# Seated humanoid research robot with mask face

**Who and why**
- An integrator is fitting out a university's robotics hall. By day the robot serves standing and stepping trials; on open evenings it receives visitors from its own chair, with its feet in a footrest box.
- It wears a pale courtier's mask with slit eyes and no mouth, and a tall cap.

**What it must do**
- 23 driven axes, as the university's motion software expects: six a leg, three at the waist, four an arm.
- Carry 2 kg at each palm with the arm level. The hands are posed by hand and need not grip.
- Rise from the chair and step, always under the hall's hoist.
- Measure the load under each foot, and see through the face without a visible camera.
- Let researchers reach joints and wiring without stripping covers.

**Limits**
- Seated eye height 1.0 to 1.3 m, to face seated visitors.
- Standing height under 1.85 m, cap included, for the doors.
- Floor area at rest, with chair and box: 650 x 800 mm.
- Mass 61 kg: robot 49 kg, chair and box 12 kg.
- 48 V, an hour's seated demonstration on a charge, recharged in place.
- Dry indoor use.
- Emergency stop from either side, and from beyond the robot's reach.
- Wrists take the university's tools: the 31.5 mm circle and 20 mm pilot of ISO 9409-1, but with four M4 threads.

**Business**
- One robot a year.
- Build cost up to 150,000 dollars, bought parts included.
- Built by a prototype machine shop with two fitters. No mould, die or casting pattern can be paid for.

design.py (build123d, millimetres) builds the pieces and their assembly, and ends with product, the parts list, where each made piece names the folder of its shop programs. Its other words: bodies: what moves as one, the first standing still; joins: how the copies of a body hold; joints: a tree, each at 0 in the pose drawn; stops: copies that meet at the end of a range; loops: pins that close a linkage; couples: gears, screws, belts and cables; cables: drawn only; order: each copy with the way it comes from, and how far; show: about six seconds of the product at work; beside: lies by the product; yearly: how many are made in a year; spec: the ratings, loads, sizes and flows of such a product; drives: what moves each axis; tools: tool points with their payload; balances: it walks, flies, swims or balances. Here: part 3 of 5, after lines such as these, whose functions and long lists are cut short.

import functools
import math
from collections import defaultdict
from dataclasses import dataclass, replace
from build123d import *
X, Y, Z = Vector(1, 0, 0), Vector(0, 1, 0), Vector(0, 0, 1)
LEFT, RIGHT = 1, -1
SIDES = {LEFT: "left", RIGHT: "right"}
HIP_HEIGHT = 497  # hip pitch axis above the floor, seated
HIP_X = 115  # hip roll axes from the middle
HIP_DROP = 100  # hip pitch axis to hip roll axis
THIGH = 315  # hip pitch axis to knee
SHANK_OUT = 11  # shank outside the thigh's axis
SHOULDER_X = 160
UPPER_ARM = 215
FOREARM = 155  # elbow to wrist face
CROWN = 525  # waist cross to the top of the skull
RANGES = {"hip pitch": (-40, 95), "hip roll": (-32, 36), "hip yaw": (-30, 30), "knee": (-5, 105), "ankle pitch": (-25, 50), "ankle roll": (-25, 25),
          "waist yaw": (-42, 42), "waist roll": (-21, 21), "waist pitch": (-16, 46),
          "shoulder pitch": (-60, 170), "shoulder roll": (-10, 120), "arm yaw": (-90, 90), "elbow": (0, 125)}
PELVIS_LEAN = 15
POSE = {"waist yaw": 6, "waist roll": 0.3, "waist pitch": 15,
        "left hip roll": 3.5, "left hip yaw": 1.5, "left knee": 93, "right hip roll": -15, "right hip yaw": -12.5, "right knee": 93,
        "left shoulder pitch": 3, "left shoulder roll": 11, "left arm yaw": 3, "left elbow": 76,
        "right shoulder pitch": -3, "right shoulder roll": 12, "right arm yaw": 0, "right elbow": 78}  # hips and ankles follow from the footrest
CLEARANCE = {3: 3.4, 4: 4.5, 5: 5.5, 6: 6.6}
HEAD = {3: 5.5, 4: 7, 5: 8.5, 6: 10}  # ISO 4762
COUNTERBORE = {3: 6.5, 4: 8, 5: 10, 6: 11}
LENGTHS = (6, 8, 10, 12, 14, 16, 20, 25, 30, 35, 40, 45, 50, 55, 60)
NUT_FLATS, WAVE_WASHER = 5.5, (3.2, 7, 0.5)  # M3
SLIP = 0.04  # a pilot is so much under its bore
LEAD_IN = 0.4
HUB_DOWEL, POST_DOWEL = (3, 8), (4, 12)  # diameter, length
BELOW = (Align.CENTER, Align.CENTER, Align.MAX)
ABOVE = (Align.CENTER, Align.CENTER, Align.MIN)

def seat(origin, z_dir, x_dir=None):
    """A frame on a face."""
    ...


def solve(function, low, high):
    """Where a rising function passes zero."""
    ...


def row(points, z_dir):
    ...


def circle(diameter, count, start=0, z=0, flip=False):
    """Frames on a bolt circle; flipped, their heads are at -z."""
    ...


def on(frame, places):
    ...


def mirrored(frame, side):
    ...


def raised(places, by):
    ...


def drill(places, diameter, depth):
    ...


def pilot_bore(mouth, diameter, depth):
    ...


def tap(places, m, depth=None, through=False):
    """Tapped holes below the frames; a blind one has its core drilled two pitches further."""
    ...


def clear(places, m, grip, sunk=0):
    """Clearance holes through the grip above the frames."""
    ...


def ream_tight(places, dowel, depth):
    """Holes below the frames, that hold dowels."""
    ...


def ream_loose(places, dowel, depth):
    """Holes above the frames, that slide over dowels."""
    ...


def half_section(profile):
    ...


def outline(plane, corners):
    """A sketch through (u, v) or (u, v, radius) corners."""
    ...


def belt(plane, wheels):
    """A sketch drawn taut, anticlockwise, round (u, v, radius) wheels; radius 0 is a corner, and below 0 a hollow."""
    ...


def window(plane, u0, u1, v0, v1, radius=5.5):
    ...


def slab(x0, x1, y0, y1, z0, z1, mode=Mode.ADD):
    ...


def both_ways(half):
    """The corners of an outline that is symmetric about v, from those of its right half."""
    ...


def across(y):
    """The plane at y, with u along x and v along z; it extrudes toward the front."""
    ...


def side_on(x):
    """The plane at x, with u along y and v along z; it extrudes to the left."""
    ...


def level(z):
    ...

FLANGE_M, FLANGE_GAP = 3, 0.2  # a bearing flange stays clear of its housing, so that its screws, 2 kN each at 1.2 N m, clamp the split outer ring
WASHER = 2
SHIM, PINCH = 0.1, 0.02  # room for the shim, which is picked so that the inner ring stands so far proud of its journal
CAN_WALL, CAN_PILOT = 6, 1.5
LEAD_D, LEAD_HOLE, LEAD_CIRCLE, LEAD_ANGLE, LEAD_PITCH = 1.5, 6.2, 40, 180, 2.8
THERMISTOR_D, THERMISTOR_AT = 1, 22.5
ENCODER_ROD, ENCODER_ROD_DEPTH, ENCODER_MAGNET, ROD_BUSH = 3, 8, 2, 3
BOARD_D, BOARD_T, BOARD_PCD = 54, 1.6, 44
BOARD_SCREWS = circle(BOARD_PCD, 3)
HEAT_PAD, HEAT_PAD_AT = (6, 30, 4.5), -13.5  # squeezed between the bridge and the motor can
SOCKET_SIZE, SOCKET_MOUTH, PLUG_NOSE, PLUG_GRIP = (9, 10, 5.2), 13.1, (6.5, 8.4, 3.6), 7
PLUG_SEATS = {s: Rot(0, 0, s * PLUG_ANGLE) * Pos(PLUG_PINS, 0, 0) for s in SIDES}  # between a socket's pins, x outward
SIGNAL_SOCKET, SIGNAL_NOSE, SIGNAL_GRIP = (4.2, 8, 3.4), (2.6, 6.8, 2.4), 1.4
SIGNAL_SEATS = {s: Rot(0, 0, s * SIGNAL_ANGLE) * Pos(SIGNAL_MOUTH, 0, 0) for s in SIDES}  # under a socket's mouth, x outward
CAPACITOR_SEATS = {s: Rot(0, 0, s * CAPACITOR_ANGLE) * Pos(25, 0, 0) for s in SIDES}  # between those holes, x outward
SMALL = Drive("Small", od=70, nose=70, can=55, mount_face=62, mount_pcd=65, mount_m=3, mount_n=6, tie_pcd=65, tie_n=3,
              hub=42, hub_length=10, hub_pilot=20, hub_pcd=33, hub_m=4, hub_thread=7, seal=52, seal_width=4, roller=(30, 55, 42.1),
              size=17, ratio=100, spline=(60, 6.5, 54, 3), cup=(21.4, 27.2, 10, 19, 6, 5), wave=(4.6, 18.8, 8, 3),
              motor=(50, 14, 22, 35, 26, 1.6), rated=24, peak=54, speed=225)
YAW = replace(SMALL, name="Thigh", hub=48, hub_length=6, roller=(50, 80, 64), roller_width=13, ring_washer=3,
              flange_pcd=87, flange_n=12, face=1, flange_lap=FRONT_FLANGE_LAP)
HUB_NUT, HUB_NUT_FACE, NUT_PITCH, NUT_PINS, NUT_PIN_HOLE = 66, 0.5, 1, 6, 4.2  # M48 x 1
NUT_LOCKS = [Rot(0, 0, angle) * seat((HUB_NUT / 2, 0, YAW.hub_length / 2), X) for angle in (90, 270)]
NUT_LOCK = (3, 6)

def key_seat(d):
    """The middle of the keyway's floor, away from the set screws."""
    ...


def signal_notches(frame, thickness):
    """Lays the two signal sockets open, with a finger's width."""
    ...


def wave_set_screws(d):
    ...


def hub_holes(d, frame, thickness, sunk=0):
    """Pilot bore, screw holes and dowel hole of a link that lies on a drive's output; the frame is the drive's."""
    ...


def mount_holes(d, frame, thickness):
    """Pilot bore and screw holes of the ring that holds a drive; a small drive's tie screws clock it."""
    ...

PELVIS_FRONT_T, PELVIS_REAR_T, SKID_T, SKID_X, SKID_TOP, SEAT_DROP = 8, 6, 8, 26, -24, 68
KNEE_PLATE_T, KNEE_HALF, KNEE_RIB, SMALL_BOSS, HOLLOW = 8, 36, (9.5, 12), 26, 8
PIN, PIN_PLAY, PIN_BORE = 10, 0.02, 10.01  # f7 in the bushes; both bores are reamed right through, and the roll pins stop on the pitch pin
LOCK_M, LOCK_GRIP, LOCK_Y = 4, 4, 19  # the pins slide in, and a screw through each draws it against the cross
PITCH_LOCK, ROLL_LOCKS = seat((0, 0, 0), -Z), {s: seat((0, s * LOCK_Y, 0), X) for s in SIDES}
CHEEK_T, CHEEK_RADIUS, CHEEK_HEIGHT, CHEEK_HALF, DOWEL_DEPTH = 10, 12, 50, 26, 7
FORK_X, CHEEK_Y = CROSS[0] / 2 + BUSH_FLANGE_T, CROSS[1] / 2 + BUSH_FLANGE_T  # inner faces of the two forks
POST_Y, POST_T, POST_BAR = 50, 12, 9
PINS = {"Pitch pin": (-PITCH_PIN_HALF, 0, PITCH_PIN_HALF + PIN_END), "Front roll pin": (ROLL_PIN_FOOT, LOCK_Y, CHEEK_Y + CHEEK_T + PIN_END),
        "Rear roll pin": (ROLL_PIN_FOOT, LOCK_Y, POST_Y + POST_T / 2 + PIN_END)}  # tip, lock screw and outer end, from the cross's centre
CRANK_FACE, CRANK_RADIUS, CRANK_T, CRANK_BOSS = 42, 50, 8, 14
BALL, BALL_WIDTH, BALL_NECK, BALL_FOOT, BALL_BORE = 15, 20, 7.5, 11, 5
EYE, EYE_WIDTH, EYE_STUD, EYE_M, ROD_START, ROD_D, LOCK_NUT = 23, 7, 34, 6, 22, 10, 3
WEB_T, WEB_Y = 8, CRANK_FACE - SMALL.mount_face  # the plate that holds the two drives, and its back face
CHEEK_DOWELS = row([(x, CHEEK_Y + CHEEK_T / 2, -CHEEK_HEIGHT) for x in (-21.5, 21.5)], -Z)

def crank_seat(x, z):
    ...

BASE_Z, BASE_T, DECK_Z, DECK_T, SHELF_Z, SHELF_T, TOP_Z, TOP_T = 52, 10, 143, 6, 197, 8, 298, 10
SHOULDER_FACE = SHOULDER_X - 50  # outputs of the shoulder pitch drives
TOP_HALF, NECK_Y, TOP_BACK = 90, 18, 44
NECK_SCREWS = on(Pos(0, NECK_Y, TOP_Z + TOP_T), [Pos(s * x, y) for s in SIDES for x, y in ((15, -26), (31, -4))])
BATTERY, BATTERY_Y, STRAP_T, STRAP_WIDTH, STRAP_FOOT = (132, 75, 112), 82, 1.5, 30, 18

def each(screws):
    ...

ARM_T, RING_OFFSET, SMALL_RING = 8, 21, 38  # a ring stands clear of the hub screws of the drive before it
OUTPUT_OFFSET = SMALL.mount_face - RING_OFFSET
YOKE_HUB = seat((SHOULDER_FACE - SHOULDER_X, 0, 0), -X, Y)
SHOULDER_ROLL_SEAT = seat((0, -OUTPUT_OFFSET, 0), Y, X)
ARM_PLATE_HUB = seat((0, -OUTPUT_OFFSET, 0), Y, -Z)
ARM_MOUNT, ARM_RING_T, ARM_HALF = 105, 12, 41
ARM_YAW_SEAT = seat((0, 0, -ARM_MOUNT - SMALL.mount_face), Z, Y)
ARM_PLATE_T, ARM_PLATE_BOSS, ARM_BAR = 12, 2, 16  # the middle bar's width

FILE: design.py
ARM_POST, ARM_POST_TOP = 19, -80  # two posts on the ring give the plate a second row of screws
ARM_RING_SCREWS = row([(s * 30, -OUTPUT_OFFSET, z) for s in SIDES for z in (ARM_RING_T / 2 - ARM_MOUNT, ARM_POST_TOP - 6)], -Y)
ARM_RING_DOWELS = row([(s * 10, -OUTPUT_OFFSET, ARM_RING_T / 2 - ARM_MOUNT) for s in SIDES], -Y)
CLIP_SCREWS = {s: seat((s * ARM_HALF, -20, ARM_RING_T / 2 - ARM_MOUNT), s * X, Y) for s in SIDES}
CLIP, CLIP_GRIP = (22, 16, 12), 7
ELBOW_TOP = UPPER_ARM - ARM_MOUNT - SMALL.mount_face
ELBOW_HUB = seat((0, 0, ELBOW_TOP), Z, X)
ELBOW_SEAT = seat((OUTPUT_OFFSET, 0, 0), -X, Z)
FOREARM_HUB = seat((OUTPUT_OFFSET, 0, 0), -X, -Z)
ELBOW_GUARD = 76
CUFF_Z, CUFF_T, CUFF = -82, 10, 80  # the disc that carries the forearm's tube
TUBE, TUBE_BORE, TUBE_FLANGE, TUBE_FLANGE_T, TUBE_PILOT, TUBE_END = 48, 42, 68, 6, 46, 12
TUBE_SCREWS = circle(58, 4, 45, CUFF_Z, flip=True)
WRIST, WRIST_T, WRIST_PILOT, WRIST_STEPS = 76, 10, 20, 16
WRIST_BORE, WRIST_RECESS, WRIST_GRIP = 15, 42, 5.5
WRIST_SCREWS = circle(31.5, 4, 45, WRIST_T - FOREARM, flip=True)  # ISO 9409-1-31.5-4, with M4
PALM_PCD = 56


def make_shoulder_yoke():
    """On the shoulder pitch hub; holds the roll drive. Turned over for the right arm."""
    inner, back, high = SHOULDER_FACE - SHOULDER_X, RING_OFFSET + ARM_T, 37
    with BuildPart() as yoke:
        extrude(belt(side_on(inner), [(0, 0, SMALL_BOSS), (RING_OFFSET, -high, 0), (back, -high, 0), (back, high, 0), (RING_OFFSET, high, 0)]), ARM_T)
        extrude(outline(across(back), [(inner, -high), (28, -high, 12), (45, -18, 12), (45, 18, 12), (28, high, 12), (inner, high)]), ARM_T)
        hub_holes(SMALL, YOKE_HUB, ARM_T)
        mount_holes(SMALL, SHOULDER_ROLL_SEAT, ARM_T)
    return yoke.part


def make_arm_plate():
    """The round face of the shoulder, with two windows below it."""
    face = across(-OUTPUT_OFFSET)
    with BuildPart() as plate:
        extrude(belt(face, [(0, 0, 36), (6 - ARM_HALF, 6 - ARM_MOUNT, 6), (ARM_HALF - 6, 6 - ARM_MOUNT, 6)]), ARM_PLATE_T)
        for s in SIDES:
            extrude(outline(face, [(s * ARM_BAR / 2, -36, 5.5), (s * 29, -22, 4), (s * 31, ARM_POST_TOP + 2, 6), (s * ARM_BAR / 2, ARM_POST_TOP + 2, 6)]),
                    ARM_PLATE_T, dir=-Y, mode=Mode.SUBTRACT)
        with BuildSketch(across(-OUTPUT_OFFSET - ARM_PLATE_T)):
            Circle(28)
        extrude(amount=ARM_PLATE_BOSS)
        hub_holes(SMALL, ARM_PLATE_HUB, ARM_PLATE_T + ARM_PLATE_BOSS)
        clear(ARM_RING_SCREWS, 5, ARM_PLATE_T)
        ream_loose(ARM_RING_DOWELS, POST_DOWEL, DOWEL_DEPTH)
    return plate.part


def make_arm_ring():
    with BuildPart() as block:
        extrude(belt(level(-ARM_MOUNT), [(0, 0, ARM_HALF), (-ARM_HALF, -OUTPUT_OFFSET, 0), (ARM_HALF, -OUTPUT_OFFSET, 0)]), ARM_RING_T)
        for s in SIDES:
            slab(s * (ARM_HALF - ARM_POST), s * ARM_HALF, -OUTPUT_OFFSET, ARM_POST - OUTPUT_OFFSET, -ARM_MOUNT, ARM_POST_TOP)
        mount_holes(SMALL, ARM_YAW_SEAT, ARM_RING_T)
        tap(ARM_RING_SCREWS, 5, 10.5)
        ream_tight(ARM_RING_DOWELS, POST_DOWEL, DOWEL_DEPTH + 1)
        tap(list(CLIP_SCREWS.values()), 3, 6)
    return block.part


def make_cable_clip():
    with BuildPart() as clip:
        with Locations((4, 0, 0)):
            Box(*CLIP, align=ABOVE)
        fillet(clip.edges().filter_by(Axis.Y).group_by(Axis.Z)[-1], 3)
        with Locations((9, 0, CLIP[2] / 2)):
            Cylinder(3.5, CLIP[1], rotation=(90, 0, 0), mode=Mode.SUBTRACT)
        clear([Pos()], 3, CLIP_GRIP, sunk=CLIP[2] - CLIP_GRIP)
    return clip.part


def make_elbow_bracket():
    """On the arm yaw hub; holds the elbow drive. Turned round for the right arm."""
    inner, low = -RING_OFFSET - ARM_T, ELBOW_TOP - ARM_T
    with BuildPart() as bracket:
        extrude(belt(side_on(inner), [(0, 0, SMALL_RING), (SMALL_BOSS + HOLLOW, low - 1, -HOLLOW), (SMALL_BOSS, ELBOW_TOP, 0), (-SMALL_BOSS, ELBOW_TOP, 0),
                                      (-SMALL_BOSS - HOLLOW, low - 1, -HOLLOW)]), ARM_T)
        extrude(outline(level(low), [(inner, -SMALL_BOSS), (SMALL_BOSS, -SMALL_BOSS, 12), (SMALL_BOSS, SMALL_BOSS, 12), (inner, SMALL_BOSS)]), ARM_T)
        hub_holes(SMALL, ELBOW_HUB, ARM_T)
        mount_holes(SMALL, ELBOW_SEAT, ARM_T)
    return bracket.part


def make_elbow_guard():
    with BuildPart() as guard:
        with BuildSketch():
            RectangleRounded(ELBOW_GUARD - 10, ELBOW_GUARD, 22)
            Circle(16, mode=Mode.SUBTRACT)
        extrude(amount=6)
        chamfer(guard.faces().sort_by(Axis.Z)[-1].outer_wire().edges(), 2)
        signal_notches(Rot(0, 0, -90), 6)
        drill(on(Rot(0, 0, -90), raised(BOARD_SCREWS, 6)), COUNTERBORE[3], 6)  # to the cover's screws
    return guard.part


def make_forearm_bracket():
    outer, half = OUTPUT_OFFSET + ARM_T, 22
    with BuildPart() as bracket:
        extrude(belt(side_on(OUTPUT_OFFSET), [(0, 0, SMALL_BOSS), (-half, CUFF_Z + CUFF_T, 0), (-half, CUFF_Z, 0), (half, CUFF_Z, 0), (half, CUFF_Z + CUFF_T, 0)]), ARM_T)
        extrude(belt(level(CUFF_Z), [(0, 0, CUFF / 2), (OUTPUT_OFFSET - 1, -half - HOLLOW, -HOLLOW), (outer, -half, 0), (outer, half, 0),
                                     (OUTPUT_OFFSET - 1, half + HOLLOW, -HOLLOW)]), CUFF_T)
        extrude(window(side_on(OUTPUT_OFFSET), -10, 10, -58, -32, 8), ARM_T, mode=Mode.SUBTRACT)
        hub_holes(SMALL, FOREARM_HUB, ARM_T)
        pilot_bore(seat((0, 0, CUFF_Z), -Z), TUBE_PILOT, CUFF_T)
        tap(TUBE_SCREWS, 4, CUFF_T, through=True)
    return bracket.part


def forearm_tube_profile():
    end, flange = WRIST_T - FOREARM, CUFF_Z - TUBE_FLANGE_T
    return [(WRIST_PILOT, end, LEAD_IN), (TUBE, end, 0.5), (TUBE, flange), (TUBE_FLANGE, flange, 1), (TUBE_FLANGE, CUFF_Z, 0.3),
            (TUBE_PILOT - SLIP, CUFF_Z), (TUBE_PILOT - SLIP, CUFF_Z + 3, LEAD_IN), (TUBE_BORE, CUFF_Z + 3, 0.3), (TUBE_BORE, end + TUBE_END), (WRIST_PILOT, end + TUBE_END)]


def make_forearm_tube():
    with BuildPart() as tube:
        revolve(half_section(forearm_tube_profile()), Axis.Z)
        clear(TUBE_SCREWS, 4, TUBE_FLANGE_T)
        tap(WRIST_SCREWS, 4, TUBE_END, through=True)
    return tube.part


def wrist_profile():
    back, spigot = WRIST_T - FOREARM, WRIST_PILOT - SLIP
    return [(WRIST_RECESS, -FOREARM, 0.5), (WRIST, -FOREARM, 1), (WRIST, back, 1), (spigot, back), (spigot, back + 3, LEAD_IN), (WRIST_BORE, back + 3, 0.3),
            (WRIST_BORE, back - WRIST_GRIP), (WRIST_RECESS, back - WRIST_GRIP)]


def make_wrist_disc():
    """Its ring of holes lets the hand be set in steps."""
    with BuildPart() as disc:
        revolve(half_section(wrist_profile()), Axis.Z)
        clear(WRIST_SCREWS, 4, WRIST_GRIP)
        tap(circle(PALM_PCD, WRIST_STEPS, 0, -FOREARM, flip=True), 3, WRIST_T, through=True)
    return disc.part


# =====================================================================================================
# Hand, the left one, from the wrist's face: fingers along -z, the palm toward -x, the thumb in front
# =====================================================================================================
FINGER_WIDTH, FINGER_T, FINGER_PITCH, FIRST_FINGER = 24, 20, 25.5, -22
SEGMENT, FINGER_TIP, KNUCKLE_BASE, TONGUE, PEG, FINGER_PLAY = 58, 38, 9, 10, 6, 0.2
KNUCKLE_REACH = FINGER_T / 2 + FINGER_PLAY + KNUCKLE_BASE  # from a pivot back to the piece before
FINGER_BORE, FINGER_BEND, WASHER_GAP, FINGER_HEAD, FINGER_NUT = 3.2, 90, 0.6, 8.5, -7.5  # the last two: where the pivot screw's head and nut bear
PALM_LENGTH, PALM_SHORT, PALM_FOOT, PALM_FOOT_T, THUMB_Z = 45, 16, 70, 5, -24
PALM_SCREWS = circle(PALM_PCD, 4, 45, flip=True)
DIGITS = {"thumb": Pos(-FINGER_T / 2, FIRST_FINGER - FINGER_PITCH, THUMB_Z) * Rot(0, 90, 0) * Rot(0, 0, 180),
          **{name: Pos(0, FIRST_FINGER + k * FINGER_PITCH, -PALM_LENGTH) for k, name in enumerate(("index", "middle", "ring"))},
          "little": Pos(0, FIRST_FINGER + 3 * FINGER_PITCH, -PALM_SHORT)}
GRIP = {LEFT: {"thumb": (10, 10), "index": (78, 4, 10), "middle": (76, 4, 8), "ring": (76, 6, 30), "little": (62, 85, 60)},
        RIGHT: {"thumb": (35, 50), "index": (40, 72, 60), "middle": (40, 72, 60), "ring": (40, 72, 60), "little": (80, 4, 4)}}
HAND_SETTING = {LEFT: -1, RIGHT: 0}  # steps of the wrist disc


def peg_slot(frame):
    """Where a knuckle is bonded in."""
    with Locations(frame):
        Box(FINGER_T + FINGER_PLAY, TONGUE + FINGER_PLAY, PEG + FINGER_PLAY, align=ABOVE, mode=Mode.SUBTRACT)


def make_palm(side):
    front, back = FIRST_FINGER - FINGER_PITCH - FINGER_WIDTH / 2, FIRST_FINGER + 3 * FINGER_PITCH + FINGER_WIDTH / 2
    step_y = FIRST_FINGER + 2.5 * FINGER_PITCH - 0.5
    with BuildPart() as palm:
        extrude(outline(side_on(-FINGER_T / 2), [(front, 0), (front, -PALM_LENGTH, 8), (step_y, -PALM_LENGTH), (step_y, -PALM_SHORT), (back, -PALM_SHORT), (back, 0)]), FINGER_T, dir=X)
        Cylinder(PALM_FOOT / 2, PALM_FOOT_T, align=BELOW)
        for frame in DIGITS.values():
            peg_slot(frame)
        clear(PALM_SCREWS, 3, PALM_FOOT_T)
        if side == RIGHT:
            mirror(about=Plane.YZ, mode=Mode.REPLACE)
    return palm.part


def make_knuckle():
    """Its origin is its pivot; its base stops the next segment both straight and bent."""
    r = FINGER_T / 2
    with BuildPart() as knuckle:
        extrude(belt(across(TONGUE / 2), [(0, 0, r), (r, KNUCKLE_REACH + PEG, 0), (-r, KNUCKLE_REACH + PEG, 0)]), TONGUE)
        slab(-r, r, -FINGER_WIDTH / 2, FINGER_WIDTH / 2, r + FINGER_PLAY, KNUCKLE_REACH)
        drill([seat((0, TONGUE / 2, 0), Y)], FINGER_BORE, TONGUE)
    return knuckle.part


def make_segment(tip=False):
    """A wave washer in its fork presses the knuckle against the other cheek, so the finger stays as it is set."""
    r, end = FINGER_T / 2, KNUCKLE_REACH - SEGMENT
    far = [(-1, 8 - FINGER_TIP, 7), (r - 4, 8 - FINGER_TIP, 4)] if tip else [(-r, end, 0), (r, end, 0)]
    with BuildPart() as segment:
        extrude(belt(across(FINGER_WIDTH / 2), [(0, 0, r), *[(-r, -14, 0)] * tip, *far, (r, r, 0)]), FINGER_WIDTH)
        slab(-r, r, -TONGUE / 2, TONGUE / 2 + WASHER_GAP, -r - 0.6, r, Mode.SUBTRACT)
        if not tip:
            peg_slot(Pos(0, 0, end))
        drill([seat((0, FINGER_WIDTH / 2, 0), Y)], FINGER_BORE, FINGER_WIDTH)
        drill([seat((0, FINGER_WIDTH / 2, 0), Y)], HEAD[3] + 0.5, FINGER_WIDTH / 2 - FINGER_HEAD)
        with BuildSketch(across(FINGER_NUT)):
            RegularPolygon(NUT_FLATS / 2 + FINGER_PLAY, 6, major_radius=False)
        extrude(amount=FINGER_WIDTH / 2, mode=Mode.SUBTRACT)
    return segment.part


# =====================================================================================================
# Neck, head and cap, in the torso's frame
# =====================================================================================================
NECK, NECK_WALL, NECK_TOP, NECK_FOOT, NECK_FLOOR, NECK_BOSS = 84, 3, 400, 8, 4, 12
SKULL_SCREWS = on(Pos(0, NECK_Y, NECK_TOP), circle(NECK - 16, 3, -90))

HEAD_ROWS = [(386, 14, -52, -14), (390, 27, -64, 14), (400, 42, -71, 56), (420, 55, -75, 72), (447, 62, -77, 82), (474, 65, -78, 84),
             (494, 61, -75, 76), (509, 50, -64, 60), (519, 34, -44, 40), (CROWN, 12, -18, 16)]  # z, half width, front, back
HEAD_FULLNESS, HEAD_WALL, MASK_SPLIT = 2.3, 3, -26
EYE_X, EYE_Z, EYE_LENGTH, EYE_OPEN, EYE_SLANT = 31, 483, 26, 5, 6
NOSE_TIP, NOSE_ROOT, NOSE_HEIGHT, NOSE_HALF, BROW_Z, SOCKET = 457, 493, 14, 9, 495, 5
MASK_SCREWS = row([(s * x, MASK_SPLIT, z) for s in SIDES for x, z in ((42, 424), (46, 492))], Y)
MASK_BOSS, SKULL_TAB = 10, 4
INSERT, INSERT_LENGTH, INSERT_BOND, INSERT_ROOM = 4, 6, 0.1, 9  # M3, brass
CAMERA, CAMERA_Y = (76, 10, 18), -52  # its front
LENS = [(0, 0), (8, 0), (8, 8), (4, 12), (0, 12)]  # each lens's tip stands in an eye's slit, and sees 87 by 58 degrees past its edges
LENS_SEATS = row([(s * EYE_X, CAMERA_Y, EYE_Z) for s in SIDES], -Y)
CAP = Pos(0, 2, 477) * Rot(-20, 0, 0)  # the band's lower edge
BAND_HALF, BAND_LONG, BAND_HEIGHT, BAND_WALL, CAP_T, CAP_FULLNESS = 67, 88, 24, 2, 1, 2.3
BAND_SCREWS = {s: CAP * seat((s * BAND_HALF, 0, 9), s * X) for s in SIDES}
CAP_LAP, CAP_SEAM, CAP_DENT, DENT_LOW, DENT_RISE = 10, 2.5, 4, 118, 34  # the seam stands up, out of a dent with a round lower edge
CAP_ROWS = [(BAND_HEIGHT - CAP_LAP, BAND_HALF, -BAND_LONG, BAND_LONG), (BAND_HEIGHT + 2, BAND_HALF, -BAND_LONG, BAND_LONG), (75, 63, -100, 74), (125, 61, -110, 62), (145, 60, -111, 58),
            (165, 58, -116, 52), (215, 38, -122, 34), (260, 18, -118, 4), (285, 8, -106, -26), (298, 3, -88, -56)]  # height, half width, front, back


def insert_holes(places, bond=0):
    drill(places, INSERT + bond, INSERT_LENGTH)
    drill(places, CLEARANCE[3], INSERT_ROOM)


def between(rows, z):
    """The row at z, on smooth curves that never overshoot the given ones."""
    k = min(max(sum(r[0] <= z for r in rows) - 1, 0), len(rows) - 2)
    rates = [[(v - u) / (b[0] - a[0]) for u, v in zip(a, b)] for a, b in zip(rows, rows[1:])]
    slopes = [rates[0], *([2 * p * q / (p + q) if p * q > 0 else 0 for p, q in zip(a, b)] for a, b in zip(rates, rates[1:])), rates[-1]]
    h = rows[k + 1][0] - rows[k][0]
    t = (z - rows[k][0]) / h
    return [(1 + 2 * t) * (1 - t) ** 2 * a + t * (1 - t) ** 2 * h * p + t * t * (3 - 2 * t) * b + t * t * (t - 1) * h * q
            for a, b, p, q in zip(rows[k], rows[k + 1], slopes[k], slopes[k + 1])]


def oval(z, half, front, back, fullness, count=24, relief=None):
    """A closed, full oval at z. With a relief, its points crowd toward the front."""
    points = []
    for k in range(count):
        angle = 2 * math.pi * (k / count - 0.5)
        angle -= 0.72 * math.sin(angle) * bool(relief)
        u, v = math.sin(angle), math.cos(angle)
        size = (abs(u) ** fullness + abs(v) ** fullness) ** (-1 / fullness)
        x, y = half * u * size, (front + back - (back - front) * v * size) / 2
        points.append((x, y - (relief(x, z) if relief and v > 0 else 0), z))
    return Face(Wire([Edge.make_spline([Vector(p) for p in points], periodic=True, parameters=list(range(count + 1)))]))


def face_relief(x, z):
    """How far nose, brows and eye sockets stand out of the plain head."""
    bell = lambda u: math.exp(-u * u)
    along = min(max((NOSE_ROOT - z) / (NOSE_ROOT - NOSE_TIP), 0), 1)
    nose = NOSE_HEIGHT * along * bell(x / (NOSE_HALF * (0.55 + 0.45 * along))) * (bell((NOSE_TIP - z) / 4.5) if z < NOSE_TIP else 1)
    return nose - SOCKET * bell((abs(x) - EYE_X + 6) / 17) * bell((z - EYE_Z - 1) / (7 if z > EYE_Z else 13)) + 1.5 * bell((abs(x) - EYE_X) / 22) * bell((z - BROW_Z) / 5)


@functools.cache
def head_body(wall=0, face=False):
    low, high, count = HEAD_ROWS[0][0] + wall, CROWN - wall, 41 if face else 21
    sections = []
    for k in range(count):
        t = k / (count - 1)
        z = low + (high - low) * (0.55 * t + 0.45 * (1 - math.cos(math.pi * t)) / 2)
        _, half, front, back = between(HEAD_ROWS, HEAD_ROWS[0][0] + (z - low) * (CROWN - HEAD_ROWS[0][0]) / (high - low))
        sections.append(oval(z, half - wall, front + wall, back - wall, HEAD_FULLNESS, 48 if face else 24, face_relief if face else None))
    return Solid.make_loft([s.outer_wire() for s in sections])


def make_lens(play=0):
    with BuildPart(mode=Mode.PRIVATE) as lens:
        revolve(half_section([(d and d + play, z and z + play / 2) for d, z in LENS]), Axis.Z)
    return lens.part


def make_camera():
    with BuildPart() as camera:
        with Locations((0, CAMERA_Y + CAMERA[1] / 2, EYE_Z)):
            Box(*CAMERA)
        for place in LENS_SEATS:
            add(make_lens().moved(place))
    return camera.part


def make_mask():
    with BuildPart() as mask:
        add(head_body(face=True))
        with BuildPart(mode=Mode.PRIVATE) as room:
            add(head_body(HEAD_WALL).moved(Pos(0, SOCKET, 0)))
            slab(-80, 80, -90, 100, 380, NECK_TOP - 2, Mode.SUBTRACT)  # the chin is solid
            for p in MASK_SCREWS:
                slab(p.position.X - math.copysign(MASK_BOSS / 2, p.position.X), math.copysign(80, p.position.X), -90, 0,
                     p.position.Z - MASK_BOSS / 2, p.position.Z + MASK_BOSS / 2, Mode.SUBTRACT)
            slab(-80, 80, -90, CAMERA_Y, EYE_Z - CAMERA[2] / 2, EYE_Z + CAMERA[2] / 2, Mode.SUBTRACT)  # the camera's pad
        add(room.part, mode=Mode.SUBTRACT)
        split(bisect_by=across(MASK_SPLIT), keep=Keep.TOP)
        for place in LENS_SEATS:
            add(make_lens(0.3).moved(place), mode=Mode.SUBTRACT)
        with BuildSketch(across(CAMERA_Y - 6)):
            for s in SIDES:
                with Locations(Location((s * EYE_X, EYE_Z), s * EYE_SLANT)):
                    Ellipse(EYE_LENGTH / 2, EYE_OPEN / 2)
        extrude(amount=50, mode=Mode.SUBTRACT)
        insert_holes(MASK_SCREWS, INSERT_BOND)
    return mask.part


def make_skull():
    """The head's frame behind the mask"""
    with BuildPart() as skull:
        add(head_body())
        with BuildPart(mode=Mode.PRIVATE) as room:
            add(head_body(HEAD_WALL))
            slab(-80, 80, -90, 90, 380, NECK_TOP + NECK_FLOOR, Mode.SUBTRACT)
            for p in MASK_SCREWS:
                slab(p.position.X - math.copysign(MASK_BOSS / 2, p.position.X), math.copysign(80, p.position.X), -90, MASK_SPLIT + SKULL_TAB,
                     p.position.Z - MASK_BOSS / 2, p.position.Z + MASK_BOSS / 2, Mode.SUBTRACT)
        add(room.part, mode=Mode.SUBTRACT)
        split(bisect_by=across(MASK_SPLIT), keep=Keep.BOTTOM)
        split(bisect_by=level(NECK_TOP), keep=Keep.TOP)
        for p in BAND_SCREWS.values():
            with Locations(p):
                Cylinder(MASK_BOSS / 2, INSERT_ROOM, align=BELOW)
        insert_holes(list(BAND_SCREWS.values()), INSERT_BOND)
        clear(MASK_SCREWS, 3, SKULL_TAB, sunk=110)  # the driver comes through the back of the head
        clear(SKULL_SCREWS, 3, NECK_FLOOR)
        drill(raised(SKULL_SCREWS, 140), COUNTERBORE[3], 140 - NECK_FLOOR)
        drill([Pos(0, NECK_Y, NECK_TOP + NECK_FLOOR)], 30, NECK_FLOOR)
    return skull.part


def make_neck():
    low = TOP_Z + TOP_T
    with BuildPart() as neck:
        with Locations((0, NECK_Y, low)):
            Cylinder(NECK / 2, NECK_TOP - low, align=ABOVE)
        drill([Pos(0, NECK_Y, NECK_TOP)], NECK - 2 * NECK_WALL, NECK_TOP - low - NECK_FOOT)
        with Locations(*SKULL_SCREWS):
            Cylinder(NECK_BOSS / 2, NECK_TOP - low, align=BELOW)
            Box(NECK_BOSS / 2, NECK_BOSS, NECK_TOP - low, align=(Align.MIN, Align.CENTER, Align.MAX))
        slab(-NECK, NECK, BATTERY_Y - BATTERY[1] / 2 - 1, NECK, low, SHELF_Z + SHELF_T + BATTERY[2] + 3, Mode.SUBTRACT)  # room for the battery
        drill([Pos(0, NECK_Y - 4, low + NECK_FOOT)], 34, NECK_FOOT)
        clear(NECK_SCREWS, 4, NECK_FOOT)
        insert_holes(SKULL_SCREWS)
    return neck.part


def make_cap_band():
    """In the cap's frame."""
    with BuildPart() as band:
        extrude(oval(0, BAND_HALF + CAP_T + BAND_WALL, -BAND_LONG - CAP_T - BAND_WALL, BAND_LONG + CAP_T + BAND_WALL, CAP_FULLNESS), BAND_HEIGHT, dir=Z)
        extrude(oval(0, BAND_HALF + CAP_T, -BAND_LONG - CAP_T, BAND_LONG + CAP_T, CAP_FULLNESS), BAND_HEIGHT, dir=Z, mode=Mode.SUBTRACT)
        screws = [CAP.inverse() * p for p in BAND_SCREWS.values()]
        with Locations(*screws):
            Box(9, 9, CAP_T + BAND_WALL + 0.5, align=ABOVE)
        clear(screws, 3, CAP_T + BAND_WALL + 0.5)
    return band.part


def cap_relief(x, z):
    """How far seam and dent stand out of the cap's plain front."""
    rise = lambda u: (1 + math.tanh(u)) / 2
    inside = rise((z - BAND_HEIGHT - 16) / 5) * rise((CAP_ROWS[-2][0] - 12 - z) / 8)
    dent = rise((z - DENT_LOW - DENT_RISE * (x / 45) ** 2) / 5) * rise((DENT_LOW + 90 - z) / 25) * rise((abs(x) - 6) / 2)
    return inside * (CAP_SEAM * math.exp(-(x / 4) ** 2) - CAP_DENT * dent)


@functools.cache
def cap_body(grow, below=0):
    """The block that the cap is stiffened on, grown by its cloth."""
    low, high, count = CAP_ROWS[0][0] - below, CAP_ROWS[-1][0] + grow, 48
    rows = [(CAP_ROWS[0][0] - 30, *CAP_ROWS[0][1:]), *CAP_ROWS]
    sections = []
    for k in range(count):
        z = low + (high - low) * k / (count - 1)
        _, half, front, back = between(rows, min(z, z - grow * k / (count - 1)))
        sections.append(oval(z, half + grow, front - grow, back + grow, CAP_FULLNESS, 48, cap_relief).outer_wire())
    return Solid.make_loft(sections)


def make_cap_half(side):
    """Lacquered cloth; the two halves are sewn along the middle."""
    with BuildPart() as half:
        add(cap_body(CAP_T - 0.05))
        add(cap_body(0, below=8), mode=Mode.SUBTRACT)
        split(bisect_by=side_on(0.05 * side), keep=Keep.TOP if side == LEFT else Keep.BOTTOM)
    return half.part


# =====================================================================================================
# Chair and footrest box, on the floor
# =====================================================================================================
PLY = 18
CHAIR_X, SEAT_HALF, SEAT_FRONT, SEAT_BACK, SEAT_TOP = -26, 252, -95, 205, HIP_HEIGHT - SEAT_DROP
BACK_HALF, BACK_TOP, HAND_HOLE = 107, 1165, (82, 1076, 1138)
LEG, LEG_X, LEG_Y, APRON_HEIGHT, APRON_T, BEAM = 32, 220, -65, 88, 24, 64
SEAT_UNDER = SEAT_TOP - PLY
WOOD_D, WOOD_LENGTH, WOOD_PILOT, WOOD_HEAD = 4, 50, 2.8, 8
SEAT_LEG_SCREWS = {s: row([(s * LEG_X, LEG_Y, SEAT_UNDER)], Z) for s in SIDES}
SEAT_APRON_SCREWS = row([(x, LEG_Y, SEAT_UNDER) for x in (-150, 150)], Z)
SEAT_BEAM_SCREWS = row([(0, y, SEAT_UNDER) for y in (-10, 150)], Z)
LEG_APRON_SCREWS = {s: row([(s * (LEG_X - LEG / 2), LEG_Y, SEAT_UNDER - z) for z in (46, 72)], s * X) for s in SIDES}
APRON_BEAM_SCREWS = row([(x, LEG_Y + APRON_T / 2, SEAT_UNDER - z) for x in (-18, 18) for z in (22, 66)], -Y)
BACK_BEAM_SCREWS = row([(x, SEAT_BACK, SEAT_UNDER - z) for x in (-18, 18) for z in (16, 72)], Y)
BOX_HALF, BOX_FRONT, BOX_BACK, BOX_HEIGHT, BOX_SIDE_T, BOX_FRONT_T = 260, -470, -220, 228, 32, 24
BOX_INNER = BOX_HALF - BOX_SIDE_T
FOOTREST, FOOTREST_T = 122, 24  # top of the board that the feet stand on
BOX_FRONT_SCREWS = {s: row([(s * BOX_INNER, BOX_FRONT + BOX_FRONT_T / 2, z) for z in (50, BOX_HEIGHT - 50)], s * X) for s in SIDES}
BUFFER, BUFFER_INSET = (12, 6), 16
BOX_BUFFERS = row([(BOX_HALF, y, z) for y in (BOX_FRONT + BUFFER_INSET, BOX_BACK - BUFFER_INSET) for z in (BUFFER_INSET, BOX_HEIGHT - BUFFER_INSET)], -X)
FOOTREST_SCREWS = {s: row([(s * BOX_INNER, y, FOOTREST - FOOTREST_T / 2) for y in (BOX_FRONT + 60, BOX_BACK - 36)], s * X) for s in SIDES}


def wood_clear(places, grip):
    drill(raised(places, grip), WOOD_D + 0.2, grip)
    with Locations(*raised(places, grip)):
        Cone(WOOD_D / 2, WOOD_HEAD / 2 + 0.1, (WOOD_HEAD - WOOD_D) / 2 + 0.1, align=BELOW, mode=Mode.SUBTRACT)


def wood_pilot(places, grip):
    drill(places, WOOD_PILOT, WOOD_LENGTH - grip + 1)


def make_wood_screw():
    with BuildPart() as screw:
        revolve(half_section([(0, -WOOD_LENGTH), (0.3, -WOOD_LENGTH), (WOOD_D, 1.2 * WOOD_D - WOOD_LENGTH), (WOOD_D, -2), (WOOD_HEAD, 0), (0, 0)]), Axis.Z)
        Box(WOOD_HEAD, 1, 1, align=BELOW, mode=Mode.SUBTRACT)
    return screw.part


def make_rubber_buffer():
    with BuildPart() as buffer:
        Cone(0.42 * BUFFER[0], BUFFER[0] / 2, BUFFER[1], align=BELOW)
    return buffer.part


def make_chair_seat():
    with BuildPart() as board:
        extrude(outline(level(SEAT_UNDER), both_ways([(SEAT_HALF, SEAT_FRONT, 20), (SEAT_HALF, 130, 50), (BACK_HALF + 40, SEAT_BACK, 50)])), PLY)
        wood_clear([*each(SEAT_LEG_SCREWS), *SEAT_APRON_SCREWS, *SEAT_BEAM_SCREWS], PLY)
    return board.part


def make_chair_back():
    """Runs down to the floor as the third leg."""
    face = across(SEAT_BACK + PLY)
    with BuildPart() as board:
        extrude(outline(face, both_ways([(BACK_HALF, 0), (BACK_HALF, BACK_TOP, 8)])), PLY)
        extrude(window(face, -HAND_HOLE[0], *HAND_HOLE, 12), PLY, mode=Mode.SUBTRACT)
        wood_clear(BACK_BEAM_SCREWS, PLY)
    return board.part


def make_chair_leg():
    with BuildPart() as leg:
        slab(LEG_X - LEG / 2, LEG_X + LEG / 2, LEG_Y - LEG / 2, LEG_Y + LEG / 2, 0, SEAT_UNDER)
        wood_pilot(SEAT_LEG_SCREWS[LEFT], PLY)
        wood_clear(LEG_APRON_SCREWS[LEFT], LEG)
    return leg.part


def make_chair_apron():
    with BuildPart() as apron:
        slab(LEG / 2 - LEG_X, LEG_X - LEG / 2, LEG_Y - APRON_T / 2, LEG_Y + APRON_T / 2, SEAT_UNDER - APRON_HEIGHT, SEAT_UNDER)
        wood_pilot(SEAT_APRON_SCREWS, PLY)
        wood_pilot(each(LEG_APRON_SCREWS), LEG)
        wood_clear(APRON_BEAM_SCREWS, APRON_T)
    return apron.part


def make_chair_beam():
    """Under the middle of the seat"""
    with BuildPart() as beam:
        slab(-BEAM / 2, BEAM / 2, LEG_Y + APRON_T / 2, SEAT_BACK, SEAT_UNDER - APRON_HEIGHT, SEAT_UNDER)
        wood_pilot([*SEAT_BEAM_SCREWS, *BACK_BEAM_SCREWS], PLY)
        wood_pilot(APRON_BEAM_SCREWS, APRON_T)
    return beam.part


def make_box_front():
    with BuildPart() as board:
        slab(-BOX_INNER, BOX_INNER, BOX_FRONT, BOX_FRONT + BOX_FRONT_T, 0, BOX_HEIGHT)
        wood_pilot(each(BOX_FRONT_SCREWS), BOX_SIDE_T)
    return board.part


def make_box_side(side):
    with BuildPart() as board:
        slab(side * BOX_INNER, side * BOX_HALF, BOX_FRONT, BOX_BACK, 0, BOX_HEIGHT)
        wood_clear([*BOX_FRONT_SCREWS[side], *FOOTREST_SCREWS[side]], BOX_SIDE_T)
    return board.part


def make_footrest():
    with BuildPart() as board:
        slab(-BOX_INNER, BOX_INNER, BOX_FRONT + BOX_FRONT_T, BOX_BACK, FOOTREST - FOOTREST_T, FOOTREST)
        wood_pilot(each(FOOTREST_SCREWS), BOX_SIDE_T)
    return board.part


# =====================================================================================================
# Assembly: every copy is entered once, with its place, its body and its step
# =====================================================================================================
PLACES, BODIES, JOINS, JOINTS, COUPLES, LOOPS, DRIVES, CABLES = defaultdict(list), defaultdict(list), [], [], [], [], [], []
SCREWS, PLUGS, PLUG_STEPS = {}, {}, {}  # the last two by drive: where its cables end, and the steps that plug them in
ROUND = 4  # digits of places in the product


def point(frame, at=(0, 0, 0)):
    return [round(v, ROUND) for v in (frame * Pos(at)).position]


def way(frame, direction):
    return [round(v, 8) for v in (frame * Pos(direction)).position - frame.position]


def put(piece, frame, body):
    PLACES[piece].append(frame)
    BODIES[body].append(name := f"{piece}-{len(PLACES[piece])}")
    return name


def step(copies, frame=None, direction=Z, travel=40):
    entry = {"put": [copies] if isinstance(copies, str) else list(copies)}
    return entry | {"from": way(frame, direction), "travel": travel} if frame else entry


def group(name, steps):
    return {"group": name, "steps": steps}


def fasten(places, m, grip, body, bite=None):
    """The step that drives the longest cap screws that go no deeper than the bite."""
    length = max(n for n in LENGTHS if n <= grip + (bite or 2 * m) + 0.01)
    SCREWS[piece := f"Screw M{m}x{length}"] = m, length
    return step([put(piece, p, body) for p in raised(places, grip)], places[0], Z, length + 1)


def dowel(places, size, depth, host, body):
    """The step that presses dowels so deep below the frames."""
    pins = [put("Dowel {}x{}".format(*size), place, body) for place in raised(places, -depth)]
    JOINS.extend([pin, host, "press"] for pin in pins)
    return step(pins, places[0], Z, depth + 1)


def plug(piece, mouth, socket, body, nose=PLUG_NOSE):
    """The step that pushes a plug home."""
    JOINS.append([name := put(piece, mouth, body), socket, "press"])
    return step(name, mouth, X, nose[0] + 0.5)


def hinge(name, parent, child, frame, axis, limits=None, angle=0, **more):
    JOINTS.append({"name": name, "type": "hinge", "on": parent, "moves": child, "at": point(frame), "axis": way(frame, axis), **more})
    if limits:
        JOINTS[-1]["range"] = [round(limit - angle, 2) for limit in limits]


def cable(d, finish, *through):
    """Each point is (body, frame, place) or (body, frame, place, direction)."""
    CABLES.append({"d": d, "finish": finish, "through": [[body, point(frame, at), *(way(frame, Vector(v).normalized()) for v in along)] for body, frame, at, *along in through]})


def build_drive(d, name, parent, child, fixed, out):
    """A whole module, built aside. fixed is the housing's frame and out the hub's. Gives its group, and the copies of its motor."""
    n, core, rotor_body = d.name, (SMALL if d is YAW else d).name, f"{name} rotor"
    still = lambda piece, z=0: put(piece, fixed * Pos(0, 0, z), parent)
    slow = lambda piece, z=0: put(piece, out * Pos(0, 0, z), child)
    fast = lambda piece, z=0: put(piece, fixed * Pos(0, 0, z), rotor_body)
    back, front = (lambda copies, travel: step(copies, fixed, Z, travel)), (lambda copies, travel: step(copies, fixed, -Z, travel))
    spacers = lambda z: back([put("Board spacer", place, parent) for place in on(fixed, raised(BOARD_SCREWS, z))], 5)

    housing, outer, flange = (still(f"{n} {piece}") for piece in ("gear housing", "roller outer ring", "bearing flange"))
    inner, hub, cup, rod = slow(f"{n} roller inner ring"), slow(f"{n} output hub"), slow(f"{core} flexspline"), slow(f"{core} encoder rod")
    mid, shield, spline, can, stator = (still(f"{core} {piece}") for piece in ("mid plate", "bearing shield", "circular spline", "motor can", "stator"))
    shaft, rotor, wave = (fast(f"{core} {piece}") for piece in ("rotor shaft", "rotor", "wave generator"))
    magnet, ring_magnet = slow("Output magnet", d.z_magnet), fast("Rotor magnet", d.z_ring)
    bearings = [[still("Bearing outer ring", z), fast("Bearing inner ring", z)] for z in (d.z_bearing, d.z_rear_bearing)]
    board, pad = still("Driver board", d.z_board), put("Heat pad", fixed * Pos(HEAT_PAD_AT, 0, d.z_back), parent)
    seats, small_seats, capacitor_seats = (on(fixed * Pos(0, 0, d.z_board + BOARD_T), places.values()) for places in (PLUG_SEATS, SIGNAL_SEATS, CAPACITOR_SEATS))
    sockets = [put(piece, place, parent) for piece, places in (("Drive socket", seats), ("Signal socket", small_seats)) for place in places]
    mouths, small_mouths = [place * Pos(SOCKET_MOUTH, 0, SOCKET_SIZE[2] / 2) for place in seats], raised(small_seats, SIGNAL_SOCKET[2] / 2)
    soldered = sockets + [put("Link capacitor", place, parent) for place in capacitor_seats * d.by_nose]
    PLUGS[name] = parent, list(zip(mouths, small_mouths))
    PLUG_STEPS[name] = [plug(piece, mouth, socket, parent) for piece, mouth, socket in zip(["Drive plug"] * 2 + ["Signal plug"] * 2, mouths + small_mouths, sockets)]
    m, bush = d.wave[3], fast("Rod bush", d.z_recess - ROD_BUSH)
    set_screws = [step(put(f"Set screw M{m}x{m + 2}", frame * Pos(0, 0, m + 2 - (d.wave[1] - d.wave[2] + 0.02) / 2), rotor_body), frame, Z, 8) for frame in on(fixed, wave_set_screws(d))]
    keyed = [step(put("Shaft key", fixed * key_seat(d), rotor_body), fixed * key_seat(d), Z, 4)] if d.by_nose else []

    hub_back = d.z_cup if d is YAW else d.z_roller
    pinned = [step(hub), dowel(on(out, d.dowel_place), HUB_DOWEL, 5, hub, child)]
    clamped = fasten(on(fixed, d.flange_places), FLANGE_M, d.flange_grip, parent, 7)
    if d is YAW:
        nut = slow("Thigh hub nut")
        locks = [step(put("Nut lock screw", place * Pos(0, 0, NUT_LOCK[1] - (HUB_NUT - d.hub) / 2), child), place, Z, 10) for place in on(out, NUT_LOCKS)]
        output = [group(f"{name} hub", [*pinned, front([outer, inner], 25), front(nut, 10), *locks]), front(f"@{name} hub", 30), front(flange, 10), clamped]
    else:
        JOINS.append([seal := still(f"{n} lip seal"), housing if d.by_nose else flange, "press"])
        output = [group(f"{name} hub", [*pinned, back(slow(f"{n} ring shim", d.hub_length - SHIM), 20), back([outer, inner], 20)])]
        if d.by_nose:
            output += [back(f"@{name} hub", 60), back(flange, 35), clamped, front(seal, 12)]
        else:
            output += [front(f"@{name} hub", 30), group(f"{name} flange", [step(flange), front(seal, 6)]), front(f"@{name} flange", 15), clamped]
        output.append(back(slow(f"{n} ring washer", d.z_roller), 35))
    steps = [step(housing), *output, back(cup, 35), back(slow(f"{core} cup washer", d.z_boss), 35),
             fasten(on(out, d.cup_places(hub_back)), d.cup[5], d.z_boss + WASHER - hub_back, child, 11), back(rod, 45),
             group(f"{name} spline unit", [step(mid), front(spline, 12), fasten(on(fixed, d.spline_places(d.z_mid)), d.spline[3], d.spline[1], parent, 7)]),
             back(f"@{name} spline unit", 60),
             group(f"{name} rotor unit", [
                 step(shield), group(f"{name} shaft", [step(shaft), back(bush, 8), front(bearings[0], 25), back(rotor, 30), back(bearings[1], 12), *keyed]), back(f"@{name} shaft", 25),
                 group(f"{name} wave", [step(wave), *set_screws]), front(f"@{name} wave", 16)]),
             back(f"@{name} rotor unit", 60),
             group(f"{name} stator unit", [step(can), front(stator, 28)]), back(f"@{name} stator unit", 35),
             fasten(on(fixed, d.ties(d.z_split)), 3, d.z_ties - d.z_split, parent, 9.2),
             back(ring_magnet, 4), back(magnet, 4), back(pad, 5), spacers(d.z_back), group(f"{name} board", [step(board), back(soldered, 6)]), back(f"@{name} board", 5),
             spacers(d.z_board + BOARD_T), back(still(f"{core} board cover", d.z_cover), 5),
             fasten(on(fixed, raised(BOARD_SCREWS, d.z_back)), 3, d.length - d.z_back, parent, CAN_WALL)]
    JOINS.extend([[rod, hub, "glue"], [magnet, rod, "glue"], [rotor, shaft, "glue"], [stator, can, "glue"], [ring_magnet, shaft, "glue"], [pad, can, "glue"],
                  *([part, board, "solder"] for part in soldered), [bearings[0][0], shield, "glue"], *([bearing[1], shaft, "press"] for bearing in bearings),
                  [bush, shaft, "press"], [inner, hub, "press"], [wave, shaft, "glue"]])
    hinge(rotor_body, parent, rotor_body, fixed, Z)
    lead, hole = fixed * Rot(0, 0, LEAD_ANGLE), LEAD_CIRCLE / 2
    phases = [(LEAD_D, f"{colour} rubber", hole, k) for k, colour in enumerate(("red", "white", "black"), -1)]
    for size, finish, r, k in (*phases, (THERMISTOR_D, "blue rubber", THERMISTOR_AT, 0)):
        y, low = k * (LEAD_D + 0.1), d.z_wall - (2.5 if r == hole else 1)
        start = [((d.coil_bore / 2, y, low), -X), ((r + 3 * size, y, low), -X), ((r, y, d.z_wall + 2), Z)] if d.by_nose else [((r, y, d.z_wall - 1), Z)]
        cable(size, finish, *((parent, lead, *place) for place in (*start, ((r, k * LEAD_PITCH, d.z_board), Z))))
    return group(f"{name} drive", steps), [stator, rotor], [wave, cup]


def gear(d, name, fixed, axis, reducer):
    """The rotor turns against its output."""
    along = math.copysign(1, Vector(way(fixed, Z)).dot(Vector(axis)))
    COUPLES.append({"follows": f"{name} rotor", "drive": name, "ratio": -along * d.ratio, "between": reducer, "unit": True})


def module(d, name, parent, child, fixed, out, frame, axis):
    """A module that turns one axis directly."""
    steps, motor, reducer = build_drive(d, name, parent, child, fixed, out)
    hinge(name, parent, child, frame, axis, RANGES[name.removeprefix("left ").removeprefix("right ")], POSE[name])
    gear(d, name, fixed, JOINTS[-1]["axis"], reducer)
    DRIVES.append({"joint": name, "by": motor, "rated": d.rated, "peak": d.peak, "speed": d.speed, "brake": False})
    return steps


def mount(d, name, fixed, thickness, body, travel=50, plugged=True):
    """The steps that slide a module into its ring, screw it there and plug its cables in."""
    reach = 0 if d.by_nose else d.mount_face - d.z_split
    return [step(f"@{name} drive", fixed, Z if d.by_nose else -Z, travel),
            fasten(raised(on(fixed, d.mount_places), -reach), d.mount_m, thickness + reach, body, 8.4 if d.by_nose else 9.2), *PLUG_STEPS[name] * plugged]


def hang(d, copies, out, grip, body, travel=10):
    """The steps that put a link on a hub and screw it there."""
    return [step(copies, out, -Z, travel), fasten(on(out, d.hub_places), d.hub_m, grip, body, d.hub_thread - 1)]


def turned(frame, at, axis, angle):
    return frame * Pos(at) * Location((0, 0, 0), tuple(axis), angle)


def half_turn(side, axis=Z):
    """How a piece that is drawn for the left side serves on the right."""
    return Location((0, 0, 0), tuple(axis), 0 if side == LEFT else 180)


def bolt(frame, places, m, grip, body, bite=None):
    return fasten(on(frame, places), m, grip, body, bite)


# ---- Cross joints
def cheeks(frame, body, post):
    """The rod post and the front roll cheek, with their bushes and dowels, on a sole or platform."""
    steps = []
    for piece, place in ((post, frame), ("Roll cheek", frame * Rot(0, 0, 180))):
        cheek, bush = put(piece, place, body), put("Flanged bush", place * seat((0, CHEEK_Y, 0), Y), body)
        JOINS.append([bush, cheek, "press"])
        steps += [group(cheek, [step(cheek), step(bush, place, -Y, 10), dowel(on(place, CHEEK_DOWELS), POST_DOWEL, DOWEL_DEPTH, cheek, body)]), step(f"@{cheek}", frame, Z, 8)]
    return steps


def fork_bush(frame, fork, body):
    bush = put("Flanged bush", frame * seat((FORK_X, 0, 0), X), body)
    JOINS.append([bush, fork, "press"])
    return step(bush, frame, -X, 10)


def cross_and_pins(frame, body):
    """The steps that pin the cross into the upper fork, and those that pin it between the roll cheeks."""
    pin = lambda name, out, flats: step(put(name, frame * seat((0, 0, 0), out, flats), body), frame, out, PINS[name][2] - PINS[name][0])
    lock = lambda *places: bolt(frame, places, LOCK_M, PIN / 2 + LOCK_GRIP, body, PIN / 2 - 1)
    return ([step(put("Cross", frame, body), frame, -Z), pin("Pitch pin", X, Z), lock(PITCH_LOCK)],
            [pin("Front roll pin", -Y, X), pin("Rear roll pin", Y, X), lock(*ROLL_LOCKS.values())])


def crank_drive(name, upper, base, bodies, side, post, x, z, length):
    """One drive of a cross joint, with its crank and rod. Gives the drive's steps, the rod's steps and the motor."""
    parent, foot = bodies
    crank_body, rod_body, fixed = f"{name} crank", f"{name} rod", upper * crank_seat(x, z)
    low_ball = base * mirrored(post, side) * Pos(0, 0, BALL_WIDTH / 2)
    ball_at = lambda angle: fixed * Rot(0, 0, side * (angle - 90)) * seat((CRANK_RADIUS, 0, -CRANK_BOSS - BALL_WIDTH / 2), -Z)
    angle = solve(lambda a: (ball_at(a).position - low_ball.position).length - length, -70, 70)  # where the rod fits
    out, high_ball = fixed * Rot(0, 0, side * (angle - 90)), ball_at(angle)
    drive, motor, reducer = build_drive(SMALL, crank_body, parent, crank_body, fixed, out)
    hinge(crank_body, parent, crank_body, fixed, Z)
    gear(SMALL, crank_body, fixed, JOINTS[-1]["axis"], reducer)
    along, sideways = (low_ball.position - high_ball.position).normalized(), Vector(way(upper, X))
    rod = seat(high_ball.position, along, sideways - along * sideways.dot(along))
    build = [step(put(f"Rod {length}", rod, rod_body))]
    for end, ball, body in ((rod, high_ball, crank_body), (rod * Pos(0, 0, length) * Rot(180, 0, 90), low_ball, foot)):
        build += [group(f"{name} {body} end", [step([put("Rod end eye", end, rod_body), put("Rod end ball", ball, body)]),
                                               step(put("Lock nut", end * Pos(0, 0, ROD_START - LOCK_NUT), rod_body), end, Z, 16)]),
                  step(f"@{name} {body} end", end, -Z, 14)]
    JOINTS.append({"name": rod_body, "type": "ball", "on": crank_body, "moves": rod_body, "at": point(rod), "axis": way(rod, Z), "slack": True})  # free only to twist
    LOOPS.append({"between": [rod_body, foot], "type": "ball", "at": point(low_ball), "axis": way(low_ball, Z)})
    pinned = lambda ball, body: fasten([ball * Pos(0, 0, -BALL_WIDTH / 2)], 5, BALL_WIDTH, body)
    return ([drive, *mount(SMALL, crank_body, fixed, WEB_T, parent, plugged=parent == "torso"), *hang(SMALL, put("Crank", out, crank_body), out, CRANK_T, crank_body)],
            [group(rod_body, build), step(f"@{rod_body}", upper, Vector(side, 1, 0).normalized(), 30), pinned(high_ball, crank_body), pinned(low_ball, foot)], motor)


def shared_drives(pitch, roll, motors, post):
    """Both motors of a cross joint work on each of its axes, through the ratio of post to crank."""
    # Each axis names one of the two motors, and has their whole torque and its whole range only while the other axis is idle
    for joint, other, motor, lever in ((pitch, roll, motors[0], POST_Y), (roll, pitch, motors[1], point(post, (0, 0, BALL_WIDTH / 2))[0])):
        ratio = lever / CRANK_RADIUS
        DRIVES.append({"joint": joint, "with": other, "by": motor, "rated": int(2 * SMALL.rated * ratio), "peak": int(2 * SMALL.peak * ratio),
                       "speed": int(SMALL.speed / ratio), "brake": False})


# ---- Pelvis and legs
FRAMES = {"pelvis": Pos(0, 0, HIP_HEIGHT) * Rot(-PELVIS_LEAN, 0, 0)}


def leg_frames(side, lift):
    n = SIDES[side]
    hip = turned(FRAMES["pelvis"], (0, 0, 0), -X, lift)
    thigh = turned(hip, (side * HIP_X, 0, -HIP_DROP), -side * Y, POSE[f"{n} hip roll"])
    knee = turned(thigh, (0, 0, HIP_DROP - THIGH), side * Z, POSE[f"{n} hip yaw"])
    return hip, thigh, knee, turned(knee, (side * SHANK_OUT, 0, 0), X, POSE[f"{n} knee"])
